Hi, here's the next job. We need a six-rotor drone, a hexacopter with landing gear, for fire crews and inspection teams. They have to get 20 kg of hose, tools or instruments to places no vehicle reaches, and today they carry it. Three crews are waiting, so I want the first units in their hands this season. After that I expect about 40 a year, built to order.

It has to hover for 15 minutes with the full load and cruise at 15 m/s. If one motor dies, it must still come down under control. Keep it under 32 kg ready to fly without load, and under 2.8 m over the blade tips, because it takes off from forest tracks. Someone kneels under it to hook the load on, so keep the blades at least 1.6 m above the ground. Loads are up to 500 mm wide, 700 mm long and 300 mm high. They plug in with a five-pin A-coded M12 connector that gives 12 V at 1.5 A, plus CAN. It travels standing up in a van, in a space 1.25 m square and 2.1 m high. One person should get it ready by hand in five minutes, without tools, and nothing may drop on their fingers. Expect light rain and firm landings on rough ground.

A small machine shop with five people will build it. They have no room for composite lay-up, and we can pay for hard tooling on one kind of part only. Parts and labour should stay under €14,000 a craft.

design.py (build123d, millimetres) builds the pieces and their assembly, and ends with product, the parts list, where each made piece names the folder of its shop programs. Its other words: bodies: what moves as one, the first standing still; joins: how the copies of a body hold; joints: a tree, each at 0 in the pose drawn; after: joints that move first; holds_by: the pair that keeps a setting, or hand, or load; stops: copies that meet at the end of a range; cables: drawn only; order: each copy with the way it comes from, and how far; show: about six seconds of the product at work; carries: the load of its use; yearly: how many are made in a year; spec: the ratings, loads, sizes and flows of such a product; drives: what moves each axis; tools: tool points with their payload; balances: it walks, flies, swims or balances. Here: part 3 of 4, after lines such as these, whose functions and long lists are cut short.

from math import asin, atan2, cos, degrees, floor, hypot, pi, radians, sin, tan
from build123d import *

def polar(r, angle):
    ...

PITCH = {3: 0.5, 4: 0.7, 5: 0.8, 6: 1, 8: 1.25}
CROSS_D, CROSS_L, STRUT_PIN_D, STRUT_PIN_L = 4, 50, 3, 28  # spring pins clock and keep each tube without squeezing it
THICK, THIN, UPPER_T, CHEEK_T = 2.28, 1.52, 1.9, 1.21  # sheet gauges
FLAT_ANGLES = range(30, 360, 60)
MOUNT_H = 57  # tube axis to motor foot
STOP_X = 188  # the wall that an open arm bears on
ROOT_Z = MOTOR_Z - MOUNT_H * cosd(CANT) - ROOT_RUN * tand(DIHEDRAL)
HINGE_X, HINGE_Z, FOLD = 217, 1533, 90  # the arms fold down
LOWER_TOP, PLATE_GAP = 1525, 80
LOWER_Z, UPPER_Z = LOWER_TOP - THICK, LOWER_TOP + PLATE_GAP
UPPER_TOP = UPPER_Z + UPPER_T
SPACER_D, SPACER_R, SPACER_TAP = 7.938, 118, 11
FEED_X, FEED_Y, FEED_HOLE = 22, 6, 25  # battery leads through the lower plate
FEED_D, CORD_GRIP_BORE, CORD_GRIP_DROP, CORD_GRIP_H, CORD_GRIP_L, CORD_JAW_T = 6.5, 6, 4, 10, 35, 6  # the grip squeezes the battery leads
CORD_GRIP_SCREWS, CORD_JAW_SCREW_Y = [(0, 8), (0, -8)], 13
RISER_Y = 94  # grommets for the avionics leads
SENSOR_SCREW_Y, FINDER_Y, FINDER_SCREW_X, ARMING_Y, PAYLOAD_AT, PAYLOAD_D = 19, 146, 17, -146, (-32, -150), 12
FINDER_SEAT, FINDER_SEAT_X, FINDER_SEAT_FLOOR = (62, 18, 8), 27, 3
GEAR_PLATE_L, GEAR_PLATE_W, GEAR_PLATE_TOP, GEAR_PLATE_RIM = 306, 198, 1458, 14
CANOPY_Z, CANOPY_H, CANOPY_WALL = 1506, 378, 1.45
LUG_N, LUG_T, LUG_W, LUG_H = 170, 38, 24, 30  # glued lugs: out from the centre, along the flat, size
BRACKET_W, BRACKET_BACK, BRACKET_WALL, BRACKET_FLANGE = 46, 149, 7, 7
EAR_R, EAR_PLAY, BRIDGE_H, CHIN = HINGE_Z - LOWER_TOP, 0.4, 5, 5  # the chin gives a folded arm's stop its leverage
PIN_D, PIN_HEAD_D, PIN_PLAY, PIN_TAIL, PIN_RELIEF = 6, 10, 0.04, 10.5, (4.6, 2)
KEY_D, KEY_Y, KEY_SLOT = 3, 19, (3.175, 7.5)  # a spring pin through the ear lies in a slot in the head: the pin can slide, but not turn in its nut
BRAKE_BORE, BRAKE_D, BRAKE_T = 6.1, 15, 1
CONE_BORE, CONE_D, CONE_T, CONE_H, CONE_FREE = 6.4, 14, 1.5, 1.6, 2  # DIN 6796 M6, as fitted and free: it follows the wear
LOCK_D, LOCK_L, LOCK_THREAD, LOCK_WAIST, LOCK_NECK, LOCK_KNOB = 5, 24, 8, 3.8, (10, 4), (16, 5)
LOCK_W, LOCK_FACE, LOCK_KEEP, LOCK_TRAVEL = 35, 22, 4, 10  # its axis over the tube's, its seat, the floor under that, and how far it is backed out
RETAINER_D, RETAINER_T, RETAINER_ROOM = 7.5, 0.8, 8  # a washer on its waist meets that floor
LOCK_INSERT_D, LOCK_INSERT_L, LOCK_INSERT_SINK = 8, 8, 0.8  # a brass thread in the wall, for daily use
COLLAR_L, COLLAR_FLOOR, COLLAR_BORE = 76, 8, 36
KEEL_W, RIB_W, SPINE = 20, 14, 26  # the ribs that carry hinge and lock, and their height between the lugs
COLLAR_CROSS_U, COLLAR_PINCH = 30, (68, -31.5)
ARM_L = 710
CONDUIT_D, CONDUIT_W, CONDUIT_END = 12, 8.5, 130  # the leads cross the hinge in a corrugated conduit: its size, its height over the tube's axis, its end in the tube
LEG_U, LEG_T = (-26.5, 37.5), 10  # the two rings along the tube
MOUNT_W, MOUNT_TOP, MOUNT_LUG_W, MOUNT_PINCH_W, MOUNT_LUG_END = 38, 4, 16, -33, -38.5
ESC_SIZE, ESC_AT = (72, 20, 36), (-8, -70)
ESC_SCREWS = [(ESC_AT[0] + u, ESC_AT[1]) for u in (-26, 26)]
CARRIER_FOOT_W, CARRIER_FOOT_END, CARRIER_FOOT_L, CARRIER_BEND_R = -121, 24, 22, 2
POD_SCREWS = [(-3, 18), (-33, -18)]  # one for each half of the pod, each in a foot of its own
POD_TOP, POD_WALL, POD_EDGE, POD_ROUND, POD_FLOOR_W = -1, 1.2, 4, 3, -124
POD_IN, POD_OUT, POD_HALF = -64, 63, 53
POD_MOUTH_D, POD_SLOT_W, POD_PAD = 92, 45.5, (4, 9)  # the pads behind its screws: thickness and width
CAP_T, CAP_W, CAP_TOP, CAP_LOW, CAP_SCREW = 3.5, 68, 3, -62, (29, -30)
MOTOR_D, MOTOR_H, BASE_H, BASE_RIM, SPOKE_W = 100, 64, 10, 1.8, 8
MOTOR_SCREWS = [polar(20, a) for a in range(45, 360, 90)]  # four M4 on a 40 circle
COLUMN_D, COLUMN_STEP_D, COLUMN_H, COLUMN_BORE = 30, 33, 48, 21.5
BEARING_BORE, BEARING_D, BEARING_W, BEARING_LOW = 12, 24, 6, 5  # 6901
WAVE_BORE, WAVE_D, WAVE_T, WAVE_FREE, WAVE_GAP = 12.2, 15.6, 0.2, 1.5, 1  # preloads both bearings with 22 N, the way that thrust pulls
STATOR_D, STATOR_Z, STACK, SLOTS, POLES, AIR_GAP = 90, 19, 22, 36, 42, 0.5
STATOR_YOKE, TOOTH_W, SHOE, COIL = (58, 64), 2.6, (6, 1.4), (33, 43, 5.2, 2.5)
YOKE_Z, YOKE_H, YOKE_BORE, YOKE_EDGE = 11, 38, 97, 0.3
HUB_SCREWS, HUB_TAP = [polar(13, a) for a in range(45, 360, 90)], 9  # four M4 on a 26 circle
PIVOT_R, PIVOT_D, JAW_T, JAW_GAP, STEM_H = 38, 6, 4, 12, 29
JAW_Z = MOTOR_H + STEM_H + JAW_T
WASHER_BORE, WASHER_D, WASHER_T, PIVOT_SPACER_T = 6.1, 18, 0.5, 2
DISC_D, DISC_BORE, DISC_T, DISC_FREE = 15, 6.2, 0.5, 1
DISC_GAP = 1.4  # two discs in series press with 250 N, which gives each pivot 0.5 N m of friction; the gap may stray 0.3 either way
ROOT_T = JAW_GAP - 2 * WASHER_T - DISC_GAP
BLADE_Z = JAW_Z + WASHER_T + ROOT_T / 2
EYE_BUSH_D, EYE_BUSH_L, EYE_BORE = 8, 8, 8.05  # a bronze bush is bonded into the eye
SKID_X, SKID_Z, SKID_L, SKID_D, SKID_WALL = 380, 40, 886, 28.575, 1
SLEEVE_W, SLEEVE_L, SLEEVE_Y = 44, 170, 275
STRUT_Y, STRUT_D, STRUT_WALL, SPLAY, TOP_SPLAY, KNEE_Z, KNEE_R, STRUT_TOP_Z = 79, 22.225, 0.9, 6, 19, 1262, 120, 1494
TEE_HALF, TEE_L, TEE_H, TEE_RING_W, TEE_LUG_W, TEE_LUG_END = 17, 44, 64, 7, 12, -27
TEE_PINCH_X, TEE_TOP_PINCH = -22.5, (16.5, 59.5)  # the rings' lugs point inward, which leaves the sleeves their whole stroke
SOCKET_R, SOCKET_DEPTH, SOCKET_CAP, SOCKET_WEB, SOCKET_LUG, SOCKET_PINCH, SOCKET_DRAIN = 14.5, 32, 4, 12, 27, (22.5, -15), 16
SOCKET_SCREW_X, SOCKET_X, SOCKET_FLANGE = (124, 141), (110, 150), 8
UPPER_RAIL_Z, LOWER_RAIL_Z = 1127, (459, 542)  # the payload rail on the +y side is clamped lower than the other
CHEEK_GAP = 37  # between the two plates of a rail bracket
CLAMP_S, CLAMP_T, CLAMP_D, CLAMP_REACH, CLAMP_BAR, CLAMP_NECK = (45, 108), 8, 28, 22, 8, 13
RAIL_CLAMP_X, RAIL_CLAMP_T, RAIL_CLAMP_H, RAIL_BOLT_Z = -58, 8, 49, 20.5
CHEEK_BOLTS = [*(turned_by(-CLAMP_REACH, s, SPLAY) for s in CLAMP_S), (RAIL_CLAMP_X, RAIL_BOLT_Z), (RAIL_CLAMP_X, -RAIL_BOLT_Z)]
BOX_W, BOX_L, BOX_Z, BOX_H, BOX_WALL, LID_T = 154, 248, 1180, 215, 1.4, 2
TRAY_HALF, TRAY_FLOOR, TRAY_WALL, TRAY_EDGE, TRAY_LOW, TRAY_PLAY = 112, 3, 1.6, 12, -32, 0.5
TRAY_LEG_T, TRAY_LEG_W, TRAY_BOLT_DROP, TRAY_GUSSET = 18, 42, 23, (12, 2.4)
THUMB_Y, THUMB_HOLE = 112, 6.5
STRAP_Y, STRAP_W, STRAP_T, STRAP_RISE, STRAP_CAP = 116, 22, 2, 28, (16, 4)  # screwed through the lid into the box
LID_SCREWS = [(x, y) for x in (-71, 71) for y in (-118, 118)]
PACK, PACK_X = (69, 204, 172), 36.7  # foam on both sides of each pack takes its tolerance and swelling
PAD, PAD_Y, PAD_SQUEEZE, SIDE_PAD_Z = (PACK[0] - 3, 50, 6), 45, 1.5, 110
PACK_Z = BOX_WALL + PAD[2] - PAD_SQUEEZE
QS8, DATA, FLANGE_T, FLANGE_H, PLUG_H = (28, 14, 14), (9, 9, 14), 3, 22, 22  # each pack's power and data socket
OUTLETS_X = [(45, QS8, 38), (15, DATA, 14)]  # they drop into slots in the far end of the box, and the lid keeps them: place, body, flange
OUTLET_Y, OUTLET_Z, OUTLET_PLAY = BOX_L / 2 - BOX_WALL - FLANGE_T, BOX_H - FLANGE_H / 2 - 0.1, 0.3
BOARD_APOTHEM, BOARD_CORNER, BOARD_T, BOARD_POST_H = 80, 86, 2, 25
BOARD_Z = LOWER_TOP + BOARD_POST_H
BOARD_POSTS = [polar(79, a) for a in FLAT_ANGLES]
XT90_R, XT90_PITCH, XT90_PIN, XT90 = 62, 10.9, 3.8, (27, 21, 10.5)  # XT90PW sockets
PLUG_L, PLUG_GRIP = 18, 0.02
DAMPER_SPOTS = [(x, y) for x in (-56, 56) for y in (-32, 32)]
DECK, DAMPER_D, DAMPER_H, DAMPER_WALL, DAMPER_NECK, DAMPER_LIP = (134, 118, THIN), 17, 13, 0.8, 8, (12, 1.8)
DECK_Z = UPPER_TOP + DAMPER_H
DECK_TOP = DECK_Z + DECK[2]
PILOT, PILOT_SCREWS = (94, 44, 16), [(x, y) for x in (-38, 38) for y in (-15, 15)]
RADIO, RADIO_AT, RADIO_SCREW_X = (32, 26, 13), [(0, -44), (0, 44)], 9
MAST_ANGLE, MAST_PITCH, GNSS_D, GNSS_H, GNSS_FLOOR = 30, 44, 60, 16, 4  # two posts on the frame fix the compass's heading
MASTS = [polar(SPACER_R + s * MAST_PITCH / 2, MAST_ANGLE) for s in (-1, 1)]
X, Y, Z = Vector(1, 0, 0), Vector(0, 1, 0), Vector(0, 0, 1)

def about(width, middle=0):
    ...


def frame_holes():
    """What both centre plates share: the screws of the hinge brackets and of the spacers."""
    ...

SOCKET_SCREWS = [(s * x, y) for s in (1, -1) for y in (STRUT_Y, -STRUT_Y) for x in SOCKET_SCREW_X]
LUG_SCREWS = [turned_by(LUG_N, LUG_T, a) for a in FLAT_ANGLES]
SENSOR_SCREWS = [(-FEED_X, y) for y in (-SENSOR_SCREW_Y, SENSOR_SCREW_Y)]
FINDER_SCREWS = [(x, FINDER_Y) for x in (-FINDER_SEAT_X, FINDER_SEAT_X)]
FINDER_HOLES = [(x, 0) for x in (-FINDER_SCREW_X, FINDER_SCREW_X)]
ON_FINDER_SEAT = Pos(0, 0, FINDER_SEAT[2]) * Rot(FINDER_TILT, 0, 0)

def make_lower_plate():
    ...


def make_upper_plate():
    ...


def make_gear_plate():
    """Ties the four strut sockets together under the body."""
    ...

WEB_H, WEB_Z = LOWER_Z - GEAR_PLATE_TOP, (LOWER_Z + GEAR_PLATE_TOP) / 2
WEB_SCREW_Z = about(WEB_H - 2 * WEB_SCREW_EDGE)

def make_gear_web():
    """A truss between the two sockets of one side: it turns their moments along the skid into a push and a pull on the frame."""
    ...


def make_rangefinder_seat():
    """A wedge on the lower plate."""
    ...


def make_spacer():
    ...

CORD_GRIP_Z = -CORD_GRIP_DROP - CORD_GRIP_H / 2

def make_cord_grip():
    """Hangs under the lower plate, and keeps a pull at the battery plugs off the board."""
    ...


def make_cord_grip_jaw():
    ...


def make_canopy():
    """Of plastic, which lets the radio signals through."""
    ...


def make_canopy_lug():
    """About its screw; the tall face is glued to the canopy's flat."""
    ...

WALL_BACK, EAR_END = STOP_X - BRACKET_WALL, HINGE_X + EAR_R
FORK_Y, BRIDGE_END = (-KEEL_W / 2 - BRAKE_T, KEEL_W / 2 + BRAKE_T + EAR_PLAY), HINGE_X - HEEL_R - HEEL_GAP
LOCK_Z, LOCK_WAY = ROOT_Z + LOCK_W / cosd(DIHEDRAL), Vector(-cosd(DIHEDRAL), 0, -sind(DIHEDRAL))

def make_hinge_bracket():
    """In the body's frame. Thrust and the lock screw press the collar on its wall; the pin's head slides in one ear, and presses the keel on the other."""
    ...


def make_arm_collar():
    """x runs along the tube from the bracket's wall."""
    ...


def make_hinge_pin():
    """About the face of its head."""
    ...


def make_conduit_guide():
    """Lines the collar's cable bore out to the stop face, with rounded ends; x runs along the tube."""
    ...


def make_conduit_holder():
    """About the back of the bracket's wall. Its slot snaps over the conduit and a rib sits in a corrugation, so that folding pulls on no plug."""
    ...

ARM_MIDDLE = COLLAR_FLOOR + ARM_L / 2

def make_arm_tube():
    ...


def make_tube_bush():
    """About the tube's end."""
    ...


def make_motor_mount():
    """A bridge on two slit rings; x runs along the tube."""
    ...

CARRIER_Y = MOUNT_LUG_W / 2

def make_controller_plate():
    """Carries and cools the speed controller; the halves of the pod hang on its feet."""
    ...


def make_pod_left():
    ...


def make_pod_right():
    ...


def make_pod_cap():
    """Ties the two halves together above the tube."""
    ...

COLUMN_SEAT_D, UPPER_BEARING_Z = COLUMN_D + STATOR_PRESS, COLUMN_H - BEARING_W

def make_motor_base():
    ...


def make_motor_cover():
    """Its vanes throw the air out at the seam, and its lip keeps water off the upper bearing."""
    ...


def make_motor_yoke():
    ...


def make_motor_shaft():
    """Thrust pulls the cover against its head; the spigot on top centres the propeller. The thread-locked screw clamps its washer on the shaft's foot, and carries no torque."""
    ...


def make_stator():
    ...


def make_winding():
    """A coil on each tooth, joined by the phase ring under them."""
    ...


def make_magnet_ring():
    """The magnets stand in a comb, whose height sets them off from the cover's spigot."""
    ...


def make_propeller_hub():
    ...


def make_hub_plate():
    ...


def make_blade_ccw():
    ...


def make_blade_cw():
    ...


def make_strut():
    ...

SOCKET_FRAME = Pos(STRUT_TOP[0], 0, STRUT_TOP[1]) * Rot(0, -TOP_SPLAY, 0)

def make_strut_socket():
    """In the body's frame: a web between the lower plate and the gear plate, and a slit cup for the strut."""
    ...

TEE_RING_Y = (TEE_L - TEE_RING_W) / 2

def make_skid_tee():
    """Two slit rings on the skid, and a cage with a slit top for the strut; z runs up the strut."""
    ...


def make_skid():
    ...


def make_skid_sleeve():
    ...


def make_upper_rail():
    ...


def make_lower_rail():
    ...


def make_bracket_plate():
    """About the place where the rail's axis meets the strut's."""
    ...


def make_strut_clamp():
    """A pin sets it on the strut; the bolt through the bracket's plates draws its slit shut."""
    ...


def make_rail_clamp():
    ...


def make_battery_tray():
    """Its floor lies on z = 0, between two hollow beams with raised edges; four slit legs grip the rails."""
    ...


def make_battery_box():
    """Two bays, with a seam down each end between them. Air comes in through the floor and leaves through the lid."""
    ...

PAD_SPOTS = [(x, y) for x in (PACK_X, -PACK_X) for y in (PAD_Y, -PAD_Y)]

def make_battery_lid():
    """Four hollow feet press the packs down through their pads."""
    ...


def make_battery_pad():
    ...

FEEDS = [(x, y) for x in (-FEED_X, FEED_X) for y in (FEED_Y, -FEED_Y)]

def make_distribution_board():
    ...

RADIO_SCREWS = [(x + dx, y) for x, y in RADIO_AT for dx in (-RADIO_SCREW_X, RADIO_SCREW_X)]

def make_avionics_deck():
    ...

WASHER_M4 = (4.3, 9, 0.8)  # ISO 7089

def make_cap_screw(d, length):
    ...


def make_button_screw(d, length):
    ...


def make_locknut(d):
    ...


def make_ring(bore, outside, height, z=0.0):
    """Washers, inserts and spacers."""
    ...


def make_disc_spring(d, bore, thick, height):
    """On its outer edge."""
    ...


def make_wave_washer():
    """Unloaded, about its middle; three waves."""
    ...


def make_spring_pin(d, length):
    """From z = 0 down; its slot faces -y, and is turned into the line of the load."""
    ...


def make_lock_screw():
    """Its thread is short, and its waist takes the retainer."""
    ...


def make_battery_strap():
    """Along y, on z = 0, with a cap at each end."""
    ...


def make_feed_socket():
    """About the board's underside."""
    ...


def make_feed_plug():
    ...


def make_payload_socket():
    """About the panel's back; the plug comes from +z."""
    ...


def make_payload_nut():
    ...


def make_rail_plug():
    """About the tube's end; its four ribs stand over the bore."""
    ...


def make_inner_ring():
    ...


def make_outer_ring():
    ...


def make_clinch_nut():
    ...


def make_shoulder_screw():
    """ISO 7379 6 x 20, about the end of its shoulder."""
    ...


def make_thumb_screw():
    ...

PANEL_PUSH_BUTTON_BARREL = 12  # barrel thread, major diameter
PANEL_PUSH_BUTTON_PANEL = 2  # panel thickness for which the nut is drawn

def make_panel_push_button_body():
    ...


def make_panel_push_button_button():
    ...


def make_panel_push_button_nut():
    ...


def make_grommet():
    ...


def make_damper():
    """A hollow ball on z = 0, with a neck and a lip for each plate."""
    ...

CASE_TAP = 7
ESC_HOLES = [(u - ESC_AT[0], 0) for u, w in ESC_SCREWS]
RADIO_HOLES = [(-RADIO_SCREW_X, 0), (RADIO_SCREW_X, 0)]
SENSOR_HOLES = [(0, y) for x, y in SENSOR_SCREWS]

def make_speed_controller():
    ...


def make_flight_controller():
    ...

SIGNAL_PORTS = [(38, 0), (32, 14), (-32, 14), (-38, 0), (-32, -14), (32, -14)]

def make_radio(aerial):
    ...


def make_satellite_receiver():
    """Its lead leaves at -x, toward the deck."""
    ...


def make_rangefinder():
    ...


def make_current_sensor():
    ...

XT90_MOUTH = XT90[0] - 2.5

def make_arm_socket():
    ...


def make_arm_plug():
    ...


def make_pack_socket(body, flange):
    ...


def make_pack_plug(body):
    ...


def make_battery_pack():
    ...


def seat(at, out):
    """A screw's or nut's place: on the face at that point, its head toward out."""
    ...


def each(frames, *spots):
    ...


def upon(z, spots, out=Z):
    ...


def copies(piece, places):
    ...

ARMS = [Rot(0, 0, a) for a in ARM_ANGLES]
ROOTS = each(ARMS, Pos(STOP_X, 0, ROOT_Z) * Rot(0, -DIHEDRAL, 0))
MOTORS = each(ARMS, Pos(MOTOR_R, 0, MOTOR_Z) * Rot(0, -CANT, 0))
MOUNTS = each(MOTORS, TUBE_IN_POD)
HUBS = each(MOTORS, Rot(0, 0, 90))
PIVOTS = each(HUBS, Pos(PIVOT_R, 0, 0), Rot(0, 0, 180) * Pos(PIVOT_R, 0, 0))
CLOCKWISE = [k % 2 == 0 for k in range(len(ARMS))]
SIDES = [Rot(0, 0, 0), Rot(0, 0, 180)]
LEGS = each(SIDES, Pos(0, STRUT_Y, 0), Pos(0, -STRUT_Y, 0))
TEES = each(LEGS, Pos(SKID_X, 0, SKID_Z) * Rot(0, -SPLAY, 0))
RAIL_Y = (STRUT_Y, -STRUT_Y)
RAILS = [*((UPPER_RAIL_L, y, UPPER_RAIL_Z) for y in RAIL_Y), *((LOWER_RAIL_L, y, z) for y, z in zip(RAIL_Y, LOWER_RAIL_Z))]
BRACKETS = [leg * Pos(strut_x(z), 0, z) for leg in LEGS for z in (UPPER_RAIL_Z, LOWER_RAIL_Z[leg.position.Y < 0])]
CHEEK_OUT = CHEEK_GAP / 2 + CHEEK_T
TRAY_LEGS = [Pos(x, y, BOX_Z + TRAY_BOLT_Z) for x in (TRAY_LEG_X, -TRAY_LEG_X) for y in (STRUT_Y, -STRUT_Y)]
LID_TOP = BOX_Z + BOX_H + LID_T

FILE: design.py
POWER_SPOTS, DATA_SPOTS = ([Pos(s * x, OUTLET_Y, BOX_Z + OUTLET_Z) * Rot(-90, 0, 0) for s in (1, -1)] for x, *_ in OUTLETS_X)
SIDE_PADS = [Plane((x, y, BOX_Z + SIDE_PAD_Z), x_dir=Z, z_dir=-s * X).location for x, s in ((BOX_W / 2 - BOX_WALL, 1), (BOX_WALL - BOX_W / 2, -1), (PACK_X - PACK[0] / 2, 1)) for y in (PAD_Y, -PAD_Y)]
STRAP_SCREWS = [(0, STRAP_Y), (0, -STRAP_Y)]
XT90_SPOTS = each(ARMS, Pos(XT90_R, 0, BOARD_Z + BOARD_T))
RECEIVER = Rot(0, 0, MAST_ANGLE) * Pos(SPACER_R, 0, UPPER_TOP + PLATE_GAP)
FINDER_PLACE = Pos(0, FINDER_Y, LOWER_TOP) * ON_FINDER_SEAT
STRUT_CLAMPS = each(BRACKETS, *[Rot(0, -SPLAY, 0) * Pos(0, 0, s) for s in CLAMP_S])
LOCKS = each(ROOTS, seat((LOCK_FACE, 0, LOCK_W), X))
CROSS_SEATS = [place for root, mount in zip(ROOTS, MOUNTS) for place in (root * Pos(COLLAR_CROSS_U, 0, 0), mount * Pos(LEG_U[0], 0, 0))]
BEARINGS = each(MOTORS, Pos(0, 0, BEARING_LOW), Pos(0, 0, UPPER_BEARING_Z))
CORD_JAWS = each(SIDES, Pos(0, 0, LOWER_Z))
CORD_JAW_SEATS = each(CORD_JAWS, *[seat((FEED_X, y, CORD_GRIP_Z), X) for y in about(2 * CORD_JAW_SCREW_Y)])
ARMING = seat((0, ARMING_Y, LOWER_Z), -Z)

if __name__ == "__main__":
    m3x8, m4x10 = make_button_screw(3, 8), make_button_screw(4, 10)
    nut3, nut4 = make_locknut(3), make_locknut(4)
    assembly = Compound(children=[
        Pos(0, 0, LOWER_Z) * make_lower_plate(),  # Lower plate-1
        Pos(0, 0, UPPER_Z) * make_upper_plate(),  # Upper plate-1
        Pos(0, 0, GEAR_PLATE_TOP - THIN) * make_gear_plate(),  # Gear plate-1
        *copies(make_gear_web(), each(SIDES, Plane.YZ.offset(SOCKET_X[0] - THIN).location * Pos(0, WEB_Z))),  # Gear web
        *copies(make_button_screw(4, 8), each(LEGS, *[seat((SOCKET_X[0] - THIN, 0, WEB_Z + z), -X) for z in WEB_SCREW_Z])),  # Web screw
        *copies(make_spacer(), [*upon(LOWER_TOP, [polar(SPACER_R, a) for a in FLAT_ANGLES]), *upon(UPPER_TOP, MASTS)]),  # Spacer
        *copies(m4x10, upon(LOWER_Z, frame_holes(), -Z)),  # Lower plate screw
        *copies(m4x10, upon(UPPER_TOP, frame_holes())),  # Upper plate screw
        *copies(m4x10, upon(LOWER_TOP, SOCKET_SCREWS)),  # Socket screw
        *copies(m4x10, upon(GEAR_PLATE_TOP - THIN, SOCKET_SCREWS, -Z)),  # Gear plate screw
        Pos(0, 0, CANOPY_Z) * make_canopy(),  # Canopy-1
        *copies(make_canopy_lug(), [Rot(0, 0, a) * Pos(LUG_N, LUG_T, LOWER_TOP) for a in FLAT_ANGLES]),  # Canopy lug
        *copies(make_ring(4, 5, 8, -8), upon(LOWER_TOP, LUG_SCREWS, -Z)),  # Lug insert
        *copies(m4x10, upon(LOWER_Z, LUG_SCREWS, -Z)),  # Canopy screw
        *copies(make_hinge_bracket(), ARMS),  # Hinge bracket
        *copies(make_hinge_pin(), each(ARMS, Plane((HINGE_X, -FORK_Y[0], HINGE_Z), x_dir=Z, z_dir=Y).location)),  # Hinge pin
        *copies(make_spring_pin(KEY_D, 2 * EAR_R), each(ARMS, Plane((HINGE_X, KEY_Y, HINGE_Z + EAR_R), x_dir=Y, z_dir=Z).location)),  # Hinge key
        *copies(make_ring(BRAKE_BORE, BRAKE_D, BRAKE_T), each(ARMS, *[seat((HINGE_X, s * KEEL_W / 2, HINGE_Z), s * Y) for s in (1, -1)])),  # Friction washer
        *copies(make_disc_spring(CONE_D, CONE_BORE, CONE_T, CONE_H), each(ARMS, seat((HINGE_X, -BRACKET_W / 2, HINGE_Z), -Y))),  # Hinge spring

        *copies(make_locknut(PIN_D), each(ARMS, seat((HINGE_X, -BRACKET_W / 2 - CONE_H, HINGE_Z), -Y))),  # Hinge nut
        *copies(make_lock_screw(), LOCKS),  # Lock screw
        *copies(make_ring(LOCK_WAIST - 0.04, RETAINER_D, RETAINER_T, -RETAINER_T), each(LOCKS, Pos(0, 0, -LOCK_KEEP - LOCK_TRAVEL))),  # Lock retainer
        *copies(make_ring(LOCK_D, LOCK_INSERT_D, LOCK_INSERT_L, LOCK_INSERT_SINK), each(ARMS, seat((STOP_X, 0, LOCK_Z), LOCK_WAY))),  # Lock insert
        *copies(make_conduit_holder(), each(ARMS, Plane.YZ.offset(WALL_BACK).location * Pos(0, ROOT_Z))),  # Conduit holder
        *copies(make_conduit_guide(), ROOTS),  # Conduit guide
        *copies(make_arm_collar(), ROOTS),  # Arm collar
        *copies(make_cap_screw(4, 20), each(ROOTS, seat((COLLAR_PINCH[0], KEEL_W / 2, COLLAR_PINCH[1]), Y))),  # Collar screw
        *copies(make_arm_tube(), each(ROOTS, Pos(ARM_MIDDLE, 0, 0))),  # Arm tube
        *copies(make_tube_bush(), each(ROOTS, seat((COLLAR_FLOOR + ARM_L, 0, 0), X))),  # Tube bush
        *copies(make_spring_pin(CROSS_D, CROSS_L), each(CROSS_SEATS, Plane((0, CROSS_L / 2, 0), x_dir=Z, z_dir=Y).location)),  # Cross pin
        *copies(make_motor_mount(), MOUNTS),  # Motor mount
        *copies(make_cap_screw(4, 16), each(MOUNTS, *[seat((u, CARRIER_Y + THIN, MOUNT_PINCH_W), Y) for u in LEG_U])),  # Mount screw
        *copies(make_controller_plate(), MOUNTS),  # Controller plate
        *copies(make_clinch_nut(), each(MOUNTS, *upon(CARRIER_FOOT_W + THIN, POD_SCREWS))),  # Clinch nut
        *copies(make_speed_controller(), each(MOUNTS, Pos(ESC_AT[0], CARRIER_Y, ESC_AT[1]) * Rot(90, 0, 0))),  # Speed controller
        *copies(m3x8, each(MOUNTS, *[seat((u, CARRIER_Y + THIN, w), Y) for u, w in ESC_SCREWS])),  # Controller screw
        *copies(make_pod_left(), MOTORS),  # Pod left
        *copies(make_pod_right(), MOTORS),  # Pod right
        *copies(m3x8, each(MOUNTS, *upon(POD_FLOOR_W, POD_SCREWS, -Z))),  # Pod screw
        *copies(make_pod_cap(), MOTORS),  # Pod cap
        *copies(make_ring(3, 4, POD_PAD[0], -POD_PAD[0]), each(MOTORS, *[seat((POD_IN, s * CAP_SCREW[0], CAP_SCREW[1]), -X) for s in (1, -1)])),  # Pod insert
        *copies(m3x8, each(MOTORS, *[seat((POD_IN - CAP_T, s * CAP_SCREW[0], CAP_SCREW[1]), -X) for s in (1, -1)])),  # Pod cap screw
        *copies(make_motor_base(), MOTORS),  # Motor base
        *copies(make_cap_screw(4, 12), each(MOTORS, *upon(-MOUNT_TOP, MOTOR_SCREWS, -Z))),  # Motor screw
        *copies(make_stator(), each(MOTORS, Pos(0, 0, STATOR_Z))),  # Stator
        *copies(make_winding(), each(MOTORS, Pos(0, 0, STATOR_Z))),  # Winding
        *copies(make_outer_ring(), BEARINGS),  # Bearing outer ring
        *copies(make_inner_ring(), BEARINGS),  # Bearing inner ring
        *copies(make_motor_shaft(), MOTORS),  # Motor shaft
        *copies(make_wave_washer(), each(MOTORS, Pos(0, 0, COLUMN_H + WAVE_GAP / 2))),  # Wave washer
        *copies(make_ring(5.3, 15, 1), each(MOTORS, Pos(0, 0, BEARING_LOW - 1))),  # Shaft washer
        *copies(make_button_screw(5, 10), each(MOTORS, seat((0, 0, BEARING_LOW - 1), -Z))),  # Shaft screw
        *copies(make_motor_cover(), MOTORS),  # Motor cover
        *copies(make_motor_yoke(), each(MOTORS, Pos(0, 0, YOKE_Z))),  # Motor yoke
        *copies(make_magnet_ring(), each(MOTORS, Pos(0, 0, STATOR_Z))),  # Magnet ring
        *copies(make_propeller_hub(), each(HUBS, Pos(0, 0, MOTOR_H))),  # Propeller hub
        *copies(make_hub_plate(), each(HUBS, Pos(0, 0, JAW_Z + JAW_GAP))),  # Hub plate
        *copies(make_cap_screw(4, 55), each(HUBS, *upon(JAW_Z + JAW_GAP + JAW_T, HUB_SCREWS))),  # Hub screw
        *copies(make_blade_cw(), [pivot * Pos(0, 0, BLADE_Z) for k, pivot in enumerate(PIVOTS) if CLOCKWISE[k // 2]]),  # Blade CW
        *copies(make_blade_ccw(), [pivot * Pos(0, 0, BLADE_Z) for k, pivot in enumerate(PIVOTS) if not CLOCKWISE[k // 2]]),  # Blade CCW
        *copies(make_ring(PIVOT_D + 0.02, EYE_BUSH_D, EYE_BUSH_L), each(PIVOTS, Pos(0, 0, BLADE_Z - EYE_BUSH_L / 2))),  # Blade bush
        *copies(make_shoulder_screw(), each(PIVOTS, Pos(0, 0, JAW_Z - JAW_T))),  # Blade bolt
        *copies(make_ring(WASHER_BORE, WASHER_D, WASHER_T), each(PIVOTS, Pos(0, 0, JAW_Z), Pos(0, 0, BLADE_Z + ROOT_T / 2))),  # Blade washer
        *copies(make_disc_spring(DISC_D, DISC_BORE, DISC_T, DISC_FREE), each(PIVOTS, *[seat((0, 0, JAW_Z + JAW_GAP - DISC_GAP / 2 - s * DISC_FREE), s * Z) for s in (1, -1)])),  # Disc spring
        *copies(make_ring(5.3, 10, PIVOT_SPACER_T), each(PIVOTS, Pos(0, 0, JAW_Z - JAW_T - PIVOT_SPACER_T))),  # Pivot spacer
        *copies(make_locknut(5), each(PIVOTS, seat((0, 0, JAW_Z - JAW_T - PIVOT_SPACER_T), -Z))),  # Blade nut
        *copies(make_strut_socket(), LEGS),  # Strut socket
        *copies(make_cap_screw(4, 12), each(LEGS, SOCKET_FRAME * seat((SOCKET_PINCH[0], SOCKET_WEB / 2, SOCKET_PINCH[1]), Y))),  # Strut screw
        *copies(make_strut(), LEGS),  # Strut
        *copies(make_skid_tee(), TEES),  # Skid tee
        *copies(make_cap_screw(3, 12), each(TEES, *[seat((TEE_PINCH_X, y, -TEE_LUG_W / 2), -Z) for y in (TEE_RING_Y, -TEE_RING_Y)])),  # Skid screw
        *copies(make_cap_screw(3, 30), each(TEES, seat((TEE_HALF, *TEE_TOP_PINCH), X))),  # Tee screw
        *copies(make_skid(), each(SIDES, Pos(SKID_X, 0, SKID_Z) * Rot(0, 0, 90))),  # Skid
        *copies(make_skid_sleeve(), each(SIDES, *[Pos(SKID_X, s * (SLEEVE_Y + SLEEVE_L / 2), SKID_Z) * Rot(0, 0, 90) for s in (1, -1)])),  # Skid sleeve
        *copies(make_upper_rail(), [Pos(0, y, UPPER_RAIL_Z) for y in RAIL_Y]),  # Upper rail
        *copies(make_lower_rail(), [Pos(0, y, z) for y, z in zip(RAIL_Y, LOWER_RAIL_Z)]),  # Lower rail
        *copies(make_rail_plug(), [seat((s * length / 2, y, z), s * X) for length, y, z in RAILS for s in (1, -1)]),  # Rail plug
        *copies(make_bracket_plate(), each(BRACKETS, *[Pos(0, y, 0) * Rot(90, 0, 0) for y in (CHEEK_OUT, -CHEEK_GAP / 2)])),  # Bracket plate
        *copies(make_strut_clamp(), STRUT_CLAMPS),  # Strut clamp
        *copies(make_spring_pin(STRUT_PIN_D, STRUT_PIN_L), each([*STRUT_CLAMPS, *each(LEGS, SOCKET_FRAME * Pos(0, 0, SOCKET_PINCH[1]))], Pos(0, STRUT_PIN_L / 2, 0) * Rot(-90, 0, 0))),  # Strut pin
        *copies(make_rail_clamp(), each(BRACKETS, Pos(RAIL_CLAMP_X, 0, 0) * Rot(0, -90, 0))),  # Rail clamp
        *copies(make_cap_screw(3, 45), each(BRACKETS, *[seat((x, CHEEK_OUT, z), Y) for x, z in CHEEK_BOLTS])),  # Bracket bolt
        *copies(nut3, each(BRACKETS, *[seat((x, -CHEEK_OUT, z), -Y) for x, z in CHEEK_BOLTS])),  # Bracket nut
        Pos(0, 0, BOX_Z) * make_battery_tray(),  # Battery tray-1
        *copies(make_ring(*WASHER_M4), each(TRAY_LEGS, *[seat((0, s * TRAY_LEG_W / 2, 0), s * Y) for s in (1, -1)])),  # Tray washer
        *copies(make_cap_screw(4, 50), each(TRAY_LEGS, seat((0, TRAY_LEG_W / 2 + WASHER_M4[2], 0), Y))),  # Tray bolt
        *copies(nut4, each(TRAY_LEGS, seat((0, -TRAY_LEG_W / 2 - WASHER_M4[2], 0), -Y))),  # Tray nut
        Pos(0, 0, BOX_Z) * make_battery_box(),  # Battery box-1
        *copies(make_ring(5, 6, 8, -8), upon(BOX_Z, [(0, THUMB_Y), (0, -THUMB_Y)], -Z)),  # Box insert
        *copies(make_thumb_screw(), upon(BOX_Z - TRAY_FLOOR, [(0, THUMB_Y), (0, -THUMB_Y)], -Z)),  # Thumb screw
        *copies(make_battery_pad(), [*(Pos(x, y, BOX_Z + z) for z in (BOX_WALL, PACK_Z + PACK[2] - PAD_SQUEEZE) for x, y in PAD_SPOTS), *SIDE_PADS]),  # Battery pad
        *copies(make_battery_pack(), [Pos(x, 0, BOX_Z + PACK_Z) for x in (PACK_X, -PACK_X)]),  # Battery pack
        Pos(0, 0, BOX_Z + BOX_H) * make_battery_lid(),  # Battery lid-1
        *copies(make_ring(3, 4, 6, -6), upon(BOX_Z + BOX_H, LID_SCREWS)),  # Lid insert
        *copies(m3x8, upon(LID_TOP, LID_SCREWS)),  # Lid screw
        Pos(0, 0, LID_TOP) * make_battery_strap(),  # Battery strap-1
        *copies(make_ring(4, 5, 8, -8), upon(BOX_Z + BOX_H, STRAP_SCREWS)),  # Strap insert
        *copies(make_button_screw(4, 12), upon(LID_TOP + STRAP_CAP[1], STRAP_SCREWS)),  # Strap screw
        *copies(make_pack_socket(*OUTLETS_X[0][1:]), POWER_SPOTS),  # Battery socket
        *copies(make_pack_plug(QS8), each(POWER_SPOTS, Pos(0, 0, FLANGE_T))),  # Battery plug
        *copies(make_pack_socket(*OUTLETS_X[1][1:]), DATA_SPOTS),  # Data socket
        *copies(make_pack_plug(DATA), each(DATA_SPOTS, Pos(0, 0, FLANGE_T))),  # Data plug
        *copies(make_grommet(), [Pos(FEED_X, 0, LOWER_Z), Pos(0, RISER_Y, UPPER_Z), Pos(0, -RISER_Y, UPPER_Z)]),  # Grommet
        Pos(0, 0, LOWER_Z) * make_cord_grip(),  # Cord grip-1
        *copies(make_cord_grip_jaw(), CORD_JAWS),  # Cord grip jaw
        *copies(make_ring(3, 4, 6, -6), [*upon(LOWER_Z, CORD_GRIP_SCREWS), *CORD_JAW_SEATS]),  # Grip insert
        *copies(m3x8, upon(LOWER_TOP, CORD_GRIP_SCREWS)),  # Grip screw
        *copies(make_cap_screw(3, 12), each(CORD_JAW_SEATS, Pos(0, 0, CORD_JAW_T))),  # Jaw screw
        Pos(-FEED_X, 0, LOWER_TOP) * make_current_sensor(),  # Current sensor-1
        Pos(0, FINDER_Y, LOWER_TOP) * make_rangefinder_seat(),  # Rangefinder seat-1
        *copies(make_ring(3, 4, 6, -6), upon(LOWER_TOP, FINDER_SCREWS, -Z)),  # Seat insert
        FINDER_PLACE * make_rangefinder(),  # Rangefinder-1
        *copies(m3x8, each([FINDER_PLACE], *upon(-FINDER_SEAT_FLOOR, FINDER_HOLES, -Z))),  # Rangefinder screw
        seat((*PAYLOAD_AT, LOWER_TOP), -Z) * make_payload_socket(),  # Payload socket-1
        seat((*PAYLOAD_AT, LOWER_Z), -Z) * make_payload_nut(),  # Payload nut-1
        *copies(m3x8, upon(LOWER_Z, [*SENSOR_SCREWS, *FINDER_SCREWS, *BOARD_POSTS], -Z)),  # Sensor screw
        ARMING * make_panel_push_button_body(),  # Arming switch-1
        ARMING * make_panel_push_button_button(),  # Arming button-1
        ARMING * Pos(0, 0, PANEL_PUSH_BUTTON_PANEL - THICK) * make_panel_push_button_nut(),  # Arming nut-1
        *copies(make_ring(3, 6, BOARD_POST_H), upon(LOWER_TOP, BOARD_POSTS)),  # Board post
        Pos(0, 0, BOARD_Z) * make_distribution_board(),  # Distribution board-1
        *copies(m3x8, upon(BOARD_Z + BOARD_T, BOARD_POSTS)),  # Board screw
        *copies(make_feed_socket(), upon(BOARD_Z, FEEDS)),  # Feed socket
        *copies(make_feed_plug(), upon(BOARD_Z, FEEDS)),  # Feed plug
        *copies(make_arm_socket(), XT90_SPOTS),  # Arm socket
        *copies(make_arm_plug(), XT90_SPOTS),  # Arm plug
        *copies(m4x10, [*upon(UPPER_Z, MASTS, -Z), *upon(UPPER_TOP + PLATE_GAP + GNSS_FLOOR, MASTS)]),  # Post screw
        *copies(make_damper(), upon(UPPER_TOP, DAMPER_SPOTS)),  # Damper
        Pos(0, 0, DECK_Z) * make_avionics_deck(),  # Avionics deck-1
        Pos(0, 0, DECK_TOP) * make_flight_controller(),  # Flight controller-1
        Pos(*RADIO_AT[0], DECK_TOP) * make_radio(60),  # Control receiver-1
        Pos(*RADIO_AT[1], DECK_TOP) * make_radio(110),  # Telemetry radio-1
        *copies(m3x8, upon(DECK_Z, [*PILOT_SCREWS, *RADIO_SCREWS], -Z)),  # Avionics screw
        RECEIVER * make_satellite_receiver(),  # Satellite receiver-1
    ])


# ================================================================ the product
def at(frame, *point):
    return [round(v, 3) for v in (frame * Pos(*point)).position]


def way(frame, *direction):
    return [round(v, 5) for v in ((frame * Pos(*direction)).position - frame.position).normalized()]


def of(name, k=0, count=1):
    """The copies of a piece that belong to the k-th arm, leg or bracket, where each has so many."""
    return [f"{name}-{k * count + n + 1}" for n in range(count)]


def one(name, k=0):
    return f"{name}-{k + 1}"


def blades(k):
    return of("Blade CW" if CLOCKWISE[k] else "Blade CCW", k // 2, 2)


def made(name, material, finish, **more):
    return {name: {"folder": name.lower().replace(" ", "_"), "material": material, "finish": finish, **more}}


def standard(size, *names, finish="blackened steel"):
    return {name: {"bought": size, "finish": finish} for name in names}


def unit(name, sold_as, material, finish, grams, *threads, **more):
    return {name: {"bought": sold_as, "material": material, "finish": finish, "grams": grams, **({"threads": list(threads)} if threads else {}), **more}}


def thread(male, d, z0, z1, x=0, y=0, pitch=None):
    return {"male": male, "d": d, "pitch": pitch or PITCH[d], "from": [x, y, z0], "to": [x, y, z1]}


def tapped(spots):
    return [thread(False, 3, 0, CASE_TAP, x, y) for x, y in spots]


def put(names, direction=None, travel=30):
    return {"put": names, "from": list(direction), "travel": travel} if direction else {"put": names}


def group(name, *steps):
    return {"group": name, "steps": list(steps)}


ALLOY, BLACK, RED, GREY = "aluminium 6061-T6", "black anodised", "#b01c28 plastic", "#38393b plastic"
MOTOR_KIT = "frameless outrunner motor kit 9022, 36 slots, 42 poles, 100 KV, 50 V, 45 A, 70 A peak"
LOCK_TURN = 360 * LOCK_TRAVEL / PITCH[LOCK_D]
PAYLOAD_SOCKET = "M12 panel socket, female, A-coded, 5 pins, 60 V, 4 A"
BUTTON = "panel push button 12 mm, momentary, flush, 2 A"
SIX, FOUR, WORLD = range(len(ARMS)), range(len(LEGS)), Location()
UP, DOWN, POD_HALVES = (0, 0, 1), (0, 0, -1), ("Pod left", "Pod right")


def arm_steps(k):
    """A motor, then the arm with its drive and pod, and the hinge."""
    motor, mount = MOTORS[k], MOUNTS[k]
    up, down, left, right = way(motor, *UP), way(motor, *DOWN), way(mount, 0, 1, 0), way(mount, 0, -1, 0)
    outward, inward = way(mount, 1, 0, 0), way(mount, -1, 0, 0)
    rings = [[one("Bearing outer ring", 2 * k + n), one("Bearing inner ring", 2 * k + n)] for n in (0, 1)]
    return [
        group(f"bell {k + 1}", put(of("Motor cover", k)), put(of("Motor shaft", k), up, 70), put(of("Motor yoke", k), down, 50), put(of("Magnet ring", k), down, 50)),
        group(f"drive {k + 1}", put(of("Motor base", k)), put([one("Stator", k), one("Winding", k)], up, 40), put(rings[0], down, 20), put(rings[1], up, 20),
              put(of("Wave washer", k), up, 10), put([f"@bell {k + 1}"], up, 60), put(of("Shaft washer", k), down), put(of("Shaft screw", k), down), put(of("Motor mount", k), down), put(of("Motor screw", k, 4), down, 110)),
        group(f"controller {k + 1}", put(of("Controller plate", k)), put(of("Clinch nut", k, 2), way(mount, *UP), 10), put(of("Speed controller", k), right), put(of("Controller screw", k, 2), left)),
        *(group(f"{half} {k + 1}", put(of(half, k)), put([insert], way(motor, -1, 0, 0), 15)) for half, insert in zip(POD_HALVES, of("Pod insert", k, 2))),
        group(f"collar {k + 1}", put(of("Arm collar", k)), put(of("Conduit guide", k), outward, 85), put(of("Lock screw", k), outward, 30), put(of("Lock retainer", k), inward, 15),
              *(put([washer], side, 20) for washer, side in zip(of("Friction washer", k, 2), (left, right)))),
        group(f"arm {k + 1}", put(of("Arm tube", k)), put(of("Tube bush", k), outward, 15), put([f"@collar {k + 1}"], inward, 90), put([f"@drive {k + 1}"], outward, 110),
              put(of("Cross pin", k, 2), left, 60), put(of("Collar screw", k), left),
              put([f"@controller {k + 1}"], down, 110), put(of("Mount screw", k, 2), left), *(put([f"@{half} {k + 1}"], side, 70) for half, side in zip(POD_HALVES, (left, right))),
              put(of("Pod screw", k, 2), way(mount, *DOWN)), put(of("Pod cap", k), up, 140), put(of("Pod cap screw", k, 2), way(motor, -1, 0, 0))),
        put(of("Lock insert", k), outward, 12), put([f"@arm {k + 1}"], outward, 70),
        put(of("Hinge pin", k), left, 60), put(of("Hinge key", k), DOWN, 25), put(of("Hinge spring", k), right, 15), put(of("Hinge nut", k), right, 15),
        {"put": of("Conduit holder", k), "path": [at(ARMS[k], -55, 0, 0), [0, 0, 90]]}]


def propeller_steps(k):
    up, down = way(MOTORS[k], *UP), way(MOTORS[k], *DOWN)
    washers, discs = of("Blade washer", k, 4), of("Disc spring", k, 4)
    return [*(group(blade, put([blade]), put([bush], up, 12)) for blade, bush in zip(blades(k), of("Blade bush", k, 2))),
            group(f"propeller {k + 1}", put(of("Propeller hub", k)), put(washers[::2], up), put([f"@{blade}" for blade in blades(k)], up), put(washers[1::2], up), put(discs[::2], up), put(discs[1::2], up),
                  put(of("Hub plate", k), up), put(of("Blade bolt", k, 2), up, 40), put(of("Pivot spacer", k, 2), down), put(of("Blade nut", k, 2), down)),
            put([f"@propeller {k + 1}"], up, 60), put(of("Hub screw", k, 4), up, 65)]


def leg_steps(k):
    side = way(LEGS[k], 0, 1, 0)
    clamps = [step for n in (1, 0, 3, 2) for step in (put([one("Strut clamp", 4 * k + n)], way(TEES[k], *DOWN), 1260), put([one("Strut pin", 4 * k + n)], side, 32))]
    return [group(f"strut {k + 1}", put(of("Strut", k)), *clamps), put([f"@strut {k + 1}"], way(LEGS[k] * SOCKET_FRAME, *DOWN), 80),
            put([one("Strut pin", len(STRUT_CLAMPS) + k)], side, 32), put(of("Strut screw", k), side, 20)]


def skid_steps(k):
    tee, ends = TEES[2 * k], [way(SIDES[k], 0, s, 0) for s in (1, -1)]
    return [group(f"skid {k + 1}", put(of("Skid", k)), *(put([one("Skid tee", 2 * k + n)], ends[n], 400) for n in (0, 1)), *(put([one("Skid sleeve", 2 * k + n)], ends[n], 180) for n in (0, 1))),
            put([f"@skid {k + 1}"], way(tee, *DOWN), 100), put(of("Skid screw", k, 4), way(tee, *DOWN), 15), put(of("Tee screw", k, 2), way(tee, 1, 0, 0), 40)]


def rail_clamps(level, side):
    """The two clamps on a rail, at its +x and its -x end."""
    return [one("Rail clamp", 2 * leg + level) for leg in (side, 3 - side)]


def rail_steps():
    ends = [(1, 0, 0), (-1, 0, 0)]
    steps = [group("tray", put(of("Battery tray")), put(of("Upper rail", 0, 2), ends[0], 340), *(put(of("Tray washer", 0, 8)[n::2], (0, 1 - 2 * n, 0), 10) for n in (0, 1)),
                   put(of("Tray bolt", 0, 4), (0, 1, 0), 55), put(of("Tray nut", 0, 4), (0, -1, 0), 20),
                   *(put([rail_clamps(0, side)[n] for side in (0, 1)], ends[n]) for n in (0, 1)), *(put(of("Rail plug", 0, 4)[n::2], ends[n], 20) for n in (0, 1))),
             {"put": ["@tray"], "path": [[0, 0, -250], [0, -400, 0]]}]
    for side in (0, 1):
        steps += [group(f"rail {side + 1}", put([one("Lower rail", side)]), *(put([rail_clamps(1, side)[n]], ends[n]) for n in (0, 1)),
                        *(put([plug], end, 20) for plug, end in zip(of("Rail plug", 2 + side, 2), ends))), put([f"@rail {side + 1}"], (0, 1 - 2 * side, 0), 60)]
    for k, bracket in enumerate(BRACKETS):
        left, right = way(bracket, 0, 1, 0), way(bracket, 0, -1, 0)
        steps += [put([one("Bracket plate", 2 * k)], left, 10), put([one("Bracket plate", 2 * k + 1)], right, 10), put(of("Bracket bolt", k, 4), left, 50), put(of("Bracket nut", k, 4), right, 15)]
    return steps


def lead(d, colour, *points):
    """A cable through (body, frame, point, direction)."""
    return {"d": d, "finish": f"{colour} rubber", "through": [[body, at(frame, *point), way(frame, *heading)] for body, frame, point, heading in points]}


TWIST_R, TWIST_START, TWIST_PITCH, TWIST_TURNS = 13, 190, 100, 3  # in the tube each lead lies in a loose helix, with the 70 mm that folding draws out
RISER_R = 5.5  # the thin leads stand on a circle in each grommet


def in_conduit(k, y=0.0, w=0.0):
    """From the holder in the bracket to the conduit's free end in the tube."""
    return [*(("frame", ARMS[k], (x, y, ROOT_Z + CONDUIT_W + w), (1, 0, 0)) for x in (WALL_BACK - 6, STOP_X - 2)),
            *((f"arm {k + 1}", ROOTS[k], (u, y, CONDUIT_W + w), (1, 0, 0)) for u in (COLLAR_CROSS_U, CONDUIT_END))]


def down_the_arm(k, angle, y, w):
    """Through the conduit and round the helix, both at that angle; then past the motor's pin at y and w, and down into the pod."""
    body, climb = f"arm {k + 1}", TWIST_PITCH / (2 * pi)
    helix = [(body, ROOTS[k], (TWIST_START + TWIST_PITCH * n / 4, *polar(TWIST_R, angle + 90 * n)), (climb, *polar(TWIST_R, angle + 90 * n + 90))) for n in range(4 * TWIST_TURNS + 1)]
    return [*in_conduit(k, *polar(2.4, angle)), *helix, (body, MOUNTS[k], (LEG_U[0], y, w), (1, 0, 0)), (body, MOUNTS[k], (LEG_U[1] - 1, y, w), (1, 0, 0)),
            (body, MOTORS[k], (55, y, -MOUNT_H - 16 + w), DOWN), (body, MOTORS[k], (55, y, -102 - w / 2), DOWN),
            (body, MOUNTS[k], (ESC_AT[0] + ESC_SIZE[0] / 2, y - 2, ESC_AT[1] + 2 - w), (-1, 0, 0))]


def arm_cables(k):
    body, mount, plug_z, port = f"arm {k + 1}", MOUNTS[k], BOARD_Z + BOARD_T + XT90[2] / 2, SIGNAL_PORTS[k]
    power = [lead(4, colour, ("frame", ARMS[k], (XT90_R + XT90_MOUTH + PLUG_L, y, plug_z), (1, 0, 0)), *down_the_arm(k, angle, y, -7))
             for y, angle, colour in zip(about(XT90_PITCH), (210, 330), ("red", "black"))]
    signal = lead(3, "grey", ("frame", WORLD, (*port, DECK_TOP + PILOT[2] + 3), UP), ("frame", ARMS[k], (70, 0, DECK_TOP + 44), (1, 0, 0)),
                  ("frame", ARMS[k], (108, 0, UPPER_TOP + 12), DOWN), ("frame", ARMS[k], (110, 0, UPPER_Z - 6), DOWN), *down_the_arm(k, 90, 0, 7))
    phases = [lead(3.5, "black", (body, mount, (x - 8, CARRIER_Y - ESC_SIZE[1], ESC_AT[1] + 13), (0, -1, 0)), (body, MOTORS[k], (x, -35, -88), UP),
                   (body, MOTORS[k], (x, -35, STATOR_Z - COIL[3] - 1.5), UP)) for x in (-6, 0, 6)]
    return [*power, signal, *phases, lead(CONDUIT_D, "black", *in_conduit(k))]

def to_pilot(x, s, angle, colour, *start):
    """A thin lead up through a grommet in the upper plate, at that angle in it, and over the deck to the flight controller's side."""
    dx, dy = polar(RISER_R, angle)
    riser = (dx, s * (RISER_Y + dy))
    return lead(3, colour, *[("frame", WORLD, *point) for point in start], ("frame", WORLD, (*riser, UPPER_Z - 8), UP), ("frame", WORLD, (*riser, UPPER_TOP + 5), UP),
                ("frame", WORLD, (x, s * (DECK[1] / 2 - 4), DECK_TOP + 10), (0, -s, 0)), ("frame", WORLD, (x, s * PILOT[1] / 2, DECK_TOP + 8), (0, -s, 0)))


def battery_cables(s):
    """Of the pack on the side s. The plugs hang in a loop from the gear plate's rim, beyond the end of the box and out of its way."""
    (power_x, *_), (data_x, *_), z, top = *OUTLETS_X, BOX_Z + OUTLET_Z, BOX_Z + PACK_Z + PACK[2]
    back, plug, level, cables = OUTLET_Y - QS8[2], OUTLET_Y + FLANGE_T + PLUG_H, GEAR_PLATE_TOP + 15 + 5 * s, []
    for pole, colour in ((-1, "red"), (1, "black")):
        x, (feed_x, feed_y) = s * power_x + 7 * pole, (pole * FEED_X, s * FEED_Y)
        cables += [lead(FEED_D, colour, *[("frame", WORLD, *point) for point in points]) for points in (
            [((x, back - 28, top), UP), ((x, back, z), (0, 1, 0))],
            [((x, plug, z), (0, 1, 0)), ((x, plug + 38, z + 42), UP), ((x, plug - 8, level), (0, -1, 0)), ((feed_x, feed_y + 32, level), (0, -1, 0)),
             ((feed_x, feed_y, LOWER_Z - CORD_GRIP_DROP - CORD_GRIP_H - 2), UP), ((feed_x, feed_y, BOARD_Z - 2), UP)])]
    x = s * data_x
    return [*cables, lead(3, "grey", ("frame", WORLD, (x, back - 24, top), UP), ("frame", WORLD, (x, back, z), (0, 1, 0))),
            to_pilot(s * 40, 1, 90 - s * 144, "grey", ((x, plug, z), (0, 1, 0)), ((x, plug + 22, z + 26), UP), ((s * 28, plug - 10, LOWER_Z - 30), (s * 0.3, -1, 0.3)),
                     ((s * 44, 106, LOWER_Z - 4), UP), ((s * 44, 106, LOWER_TOP + 14), UP))]


HEADER_TOP, PAYLOAD_BACK = BOARD_Z + BOARD_T + 7, LOWER_TOP + 10

product = {
    "name": "Heavy-lift hexacopter",
    "yearly": 40,
    "pieces": {
        **{k: v for name in ("Lower plate", "Upper plate", "Gear plate", "Gear web", "Spacer", "Hinge bracket", "Arm collar", "Arm tube", "Motor mount", "Motor base", "Motor cover", "Propeller hub",
                             "Hub plate", "Strut socket", "Strut", "Skid tee", "Upper rail", "Lower rail", "Bracket plate", "Strut clamp", "Rail clamp", "Avionics deck")
           for k, v in made(name, ALLOY, BLACK).items()},
        **made("Skid", "aluminium 7075-T6", BLACK),
        **made("Controller plate", "aluminium 5052-H32", "aluminium"),
        **made("Hinge pin", "alloy steel 42CrMo4", "zinc steel"),
        **made("Motor shaft", "alloy steel 42CrMo4", "zinc steel"),
        **made("Motor yoke", "mild steel S235", "black paint"),
        **made("Canopy", "ABS", GREY),
        **made("Canopy lug", "PA12", GREY),
        **made("Pod left", "PA12", RED),
        **made("Pod right", "PA12", RED),
        **made("Pod cap", "PA12", RED),
        **made("Battery tray", "PA12", RED),
        **made("Battery box", "PA12", GREY),
        **made("Battery lid", "PA12", GREY),
        **made("Battery pad", "foam", "black rubber"),
        **made("Skid sleeve", "foam", "black rubber"),
        **made("Blade CW", "PPS-GF40", GREY),
        **made("Blade CCW", "PPS-GF40", GREY),
        **{k: v for name in ("Tube bush", "Conduit guide", "Conduit holder", "Cord grip", "Cord grip jaw", "Rangefinder seat") for k, v in made(name, "PA12", GREY).items()},
        **made("Distribution board", "FR4", "green"),
        **standard("ISO7380 M4x10", "Lower plate screw", "Upper plate screw", "Socket screw", "Gear plate screw", "Canopy screw", "Post screw"),
        **standard("ISO7380 M3x8", "Controller screw", "Pod screw", "Pod cap screw", "Lid screw", "Sensor screw", "Board screw", "Avionics screw", "Grip screw", "Rangefinder screw"),
        **standard("ISO7380 M5x10", "Shaft screw"),
        **standard("ISO7380 M4x8", "Web screw"),
        **standard("ISO7380 M4x12", "Strap screw"),
        **standard("ISO4762 M3x12", "Skid screw", "Jaw screw"),
        **standard("ISO4762 M3x30", "Tee screw"),
        **standard("ISO4762 M3x45", "Bracket bolt"),
        **standard("ISO4762 M4x12", "Motor screw", "Strut screw"),
        **standard("ISO4762 M4x16", "Mount screw"),
        **standard("ISO4762 M4x20", "Collar screw"),
        **standard("ISO4762 M4x50", "Tray bolt"),
        **standard("ISO4762 M4x55", "Hub screw"),
        **standard("ISO10511 M3", "Bracket nut"),
        **standard("ISO10511 M4", "Tray nut"),
        **standard("ISO7040 M5", "Blade nut"),
        **standard("ISO7089 M4", "Tray washer"),
        **standard("ISO7040 M6", "Hinge nut"),
        **standard("CLINCH M3", "Clinch nut", finish="zinc steel"),
        **standard("INSERT M3x4", "Pod insert", finish="brass"),
        **standard("INSERT M3x6", "Lid insert", "Grip insert", "Seat insert", finish="brass"),
        **standard("INSERT M4x8", "Lug insert", "Strap insert", finish="brass"),
        **standard("INSERT M5x8", "Box insert", finish="brass"),
        **standard("BEARING 6901", "Bearing outer ring", "Bearing inner ring", finish="steel"),
        **unit("Shaft washer", "large or penny washer ISO7093 M5, 15 x 1, zinc steel", "zinc steel", "zinc steel", 1.2),
        **unit("Wave washer", "wave spring washer for bearings, 12.2 x 15.6 x 0.2, 1.5 free, 44 N/mm", "stainless spring steel 301", "stainless steel", 0.12, flexible=True),
        **unit("Friction washer", "bronze thrust washer 6.1 x 15 x 1", "phosphor bronze", "brass", 1.3),
        **unit("Hinge spring", f"conical spring washer DIN 6796 M6, 6.4 x 14 x 1.5, {CONE_FREE} free, 8.6 kN flat", "spring steel", "blackened steel", 1.4),
        **unit("Lock screw", "captive knurled screw M5 x 24, thread 8, head 16, with hex socket", "stainless steel 303", "blackened steel", 12.5, thread(True, LOCK_D, LOCK_THREAD - LOCK_L, -LOCK_L)),
        **unit("Lock retainer", "push-on retaining washer for M5 captive screws, 7.5 x 0.8", "PA6", "white plastic", 0.03, flexible=True),
        **unit("Lock insert", "screw-locking threaded insert, M5 in M8 x 8", "brass", "brass", 1.7,
               *(thread(male, d, LOCK_INSERT_SINK, LOCK_INSERT_SINK + LOCK_INSERT_L) for male, d in ((True, LOCK_INSERT_D), (False, LOCK_D)))),
        **unit("Cross pin", "slotted spring pin ISO 13337 4 x 50, light duty, 8 kN", "stainless spring steel 301", "stainless steel", 2),
        **unit("Hinge key", "slotted spring pin ISO 13337 3 x 16, light duty, 3.5 kN", "spring steel", "oiled spring steel", 0.298, flexible=True),
        **unit("Strut pin", "slotted spring pin ISO 13337 3 x 28, light duty, 3.5 kN", "stainless spring steel 301", "stainless steel", 0.6),
        **unit("Blade bush", "plain bronze bush 6 x 8 x 8", "phosphor bronze", "brass", 1.5),
        **unit("Blade washer", "ground shim washer 6.1 x 18 x 0.5, within 0.03", "stainless steel 304", "stainless steel", 0.9),
        **unit("Disc spring", "disc spring 15 x 6.2 x 0.5, 1 free, 289 N", "stainless spring steel 301", "stainless steel", 0.57, flexible=True),
        **unit("Pivot spacer", "aluminium round spacer M5 x 2, plain, outside 10", "aluminium", "black", 0.3),
        **unit("Rail plug", "tube end plug or cap, plug for tube dia. 31.75 x 0.8-2", "polyethylene", "black plastic", 4.8),
        **unit("Blade bolt", "shoulder screw 6 x 20, M5, ISO 7379, 12.9", "alloy steel 12.9", "blackened steel", 8.2, thread(True, 5, -2.4, -9.5)),
        **unit("Thumb screw", "knurled thumb screw M5 x 12, with collar, head 20 x 11.5", "stainless steel 303", "stainless steel", 15.7, thread(True, 5, 0, -12)),
        **unit("Stator", MOTOR_KIT, "silicon steel on an aluminium spider", "steel", 287),
        **unit("Winding", MOTOR_KIT, "enamelled copper", "copper", 133),
        **unit("Magnet ring", MOTOR_KIT, "neodymium magnets in a plastic comb", "nickel", 122),
        **unit("Speed controller", "brushless speed controller, 12S 50 V, 80 A, sensorless, CAN", "aluminium", "black", 90, *tapped(ESC_HOLES)),
        **unit("Battery pack", "lithium polymer flight pack 12S 44.4 V 20 Ah, 300 A, 500 A peak, with thermistor and a protection board that balances, cuts only the charge and reports by CAN",
               "lithium polymer cells in a plastic wrap", "blue plastic", 4400),
        **unit("Battery strap", "webbing strap handle with end caps, 232 between its holes, 40 kg", "polyester webbing, PA6 caps", "black plastic", 14),
        **unit("Data socket", "keyed panel socket, 4 poles, 3 mm pitch", "PA6", "black plastic", 2.5),
        **unit("Data plug", "keyed plug, 4 poles, 3 mm pitch", "PA6", "black plastic", 2),
        **unit("Feed socket", "8 mm bullet socket for boards, 170 A, 300 A peak", "gold-plated brass", "brass", 2.5),
        **unit("Feed plug", "8 mm slotted bullet plug, 170 A, 300 A peak", "gold-plated brass", "brass", 5),
        **unit("Payload socket", PAYLOAD_SOCKET, "nickel brass and PA6", "nickel", 8, thread(True, PAYLOAD_D, 0, 11, pitch=1)),
        **unit("Payload nut", PAYLOAD_SOCKET, "nickel brass", "nickel", 1.5, thread(False, PAYLOAD_D, 0, 3, pitch=1)),
        **unit("Battery socket", "QS8 anti-spark panel socket, 2 poles, 110 A, 300 A peak", "PA6", "black plastic", 20),
        **unit("Battery plug", "QS8 anti-spark plug, 2 poles, 110 A, 300 A peak", "PA6", "black plastic", 22),
        **unit("Arm socket", "XT90PW board socket, 2 poles, 45 A, 90 A peak", "PA6", "yellow plastic", 8),
        **unit("Arm plug", "XT90 plug, 2 poles, 45 A, 90 A peak", "PA6", "yellow plastic", 8),
        **unit("Grommet", "rubber grommet for a 25 mm hole, 25 x 19, 2 mm panel", "rubber", "black rubber", 3, flexible=True),
        **unit("Current sensor", "Hall current sensor 600 A, 5 V, window 19", "PBT", "blue plastic", 35, *tapped(SENSOR_HOLES)),
        **unit("Rangefinder", "laser rangefinder 12 m, 5 V 0.6 W", "ABS", "black plastic", 12, *tapped(FINDER_HOLES)),
        **unit("Arming switch", BUTTON, "stainless steel 304", "stainless steel", 5, thread(True, PANEL_PUSH_BUTTON_BARREL, 0, -12, pitch=0.75)),
        **unit("Arming button", BUTTON, "stainless steel 304", "stainless steel", 0.8),
        **unit("Arming nut", BUTTON, "nickel brass", "nickel", 1.1, thread(False, PANEL_PUSH_BUTTON_BARREL, -2, -5, pitch=0.75)),
        **unit("Board post", "nylon round spacer M3 x 25, threaded, outside 6", "PA6", "white plastic", 0.6, thread(False, 3, 0, BOARD_POST_H)),
        **unit("Damper", "hollow damping ball for flight controllers, 17 x 13, for 8 mm holes, 50 g, 0.6 N/mm", "silicone, 30 shore a", "blue rubber", 1.2, flexible=True),
        **unit("Flight controller", "flight controller with three inertial units and barometer, two 5 V inputs, 3 W", "aluminium", "orange plastic", 75, *tapped(PILOT_SCREWS)),
        **unit("Control receiver", "radio control receiver 2.4 GHz, 5 V 0.5 W", "ABS", "black plastic", 15, *tapped(RADIO_HOLES)),
        **unit("Telemetry radio", "telemetry radio 900 MHz, 5 V 3 W", "aluminium", "aluminium", 28, *tapped(RADIO_HOLES)),
        **unit("Satellite receiver", "GNSS receiver with compass, 5 V 1 W", "ABS", "white plastic", 50),
    },
    "bodies": {
        "frame": ["Lower plate-1"],
        **{f"arm {k + 1}": [c for name, n in (("Arm collar", 1), ("Collar screw", 1), ("Arm tube", 1), ("Tube bush", 1), ("Conduit guide", 1), ("Friction washer", 2), ("Cross pin", 2), ("Motor mount", 1), ("Mount screw", 2),
                                              ("Controller plate", 1), ("Clinch nut", 2), ("Speed controller", 1), ("Controller screw", 2), ("Pod left", 1), ("Pod right", 1), ("Pod screw", 2), ("Pod cap", 1),
                                              ("Pod insert", 2), ("Pod cap screw", 2), ("Motor base", 1), ("Motor screw", 4), ("Stator", 1), ("Winding", 1), ("Bearing outer ring", 2))
                            for c in of(name, k, n)] for k in SIX},
        **{f"rotor {k + 1}": [c for name, n in (("Motor cover", 1), ("Motor shaft", 1), ("Bearing inner ring", 2), ("Wave washer", 1), ("Shaft washer", 1), ("Shaft screw", 1), ("Motor yoke", 1), ("Magnet ring", 1),
                                                ("Propeller hub", 1), ("Hub plate", 1), ("Hub screw", 4), ("Blade bolt", 2), ("Blade washer", 4), ("Disc spring", 4), ("Pivot spacer", 2), ("Blade nut", 2))
                              for c in of(name, k, n)] for k in SIX},
        **{f"blade {k + 1}{side}": pair for k in SIX for side, *pair in zip("ab", blades(k), of("Blade bush", k, 2))},
        **{f"lock {k + 1}": [one("Lock screw", k), one("Lock retainer", k)] for k in SIX},
        "button": ["Arming button-1"],
    },
    "joins": [
        *([one(a, k), one(b, k), how] for k in SIX for a, b, how in (
            ("Arm collar", "Arm tube", "clamp"), ("Motor mount", "Arm tube", "clamp"), ("Stator", "Motor base", "press"), ("Motor shaft", "Motor cover", "press"),
            ("Conduit guide", "Arm collar", "glue"), ("Conduit holder", "Hinge bracket", "glue"), ("Lock retainer", "Lock screw", "press"), ("Hinge key", "Hinge bracket", "press"),
            ("Tube bush", "Arm tube", "glue"), ("Motor yoke", "Motor cover", "glue"), ("Magnet ring", "Motor yoke", "glue"), ("Arm plug", "Arm socket", "press"), ("Lug insert", "Canopy lug", "press"))),
        *([copy, one(holder, k), "press"] for k in SIX for name, holder in (("Bearing outer ring", "Motor base"), ("Clinch nut", "Controller plate"))
          for copy in of(name, k, 2)),
        *([insert, one(half, k), "press"] for k in SIX for half, insert in zip(POD_HALVES, of("Pod insert", k, 2))),
        *([pin, one(ring, k), "press"] for k in SIX for ring, pin in zip(("Arm collar", "Motor mount"), of("Cross pin", k, 2))),
        *([washer, one("Arm collar", k), "glue"] for k in SIX for washer in of("Friction washer", k, 2)),
        *([bush, blade, "glue"] for k in SIX for blade, bush in zip(blades(k), of("Blade bush", k, 2))),
        *([one("Strut pin", n), holder, "press"] for n, holder in enumerate([*of("Strut clamp", 0, len(STRUT_CLAMPS)), *of("Strut socket", 0, len(LEGS))])),
        *([one("Feed socket", n), other, how] for n in range(len(FEEDS)) for other, how in (("Distribution board-1", "solder"), (one("Feed plug", n), "press"))),
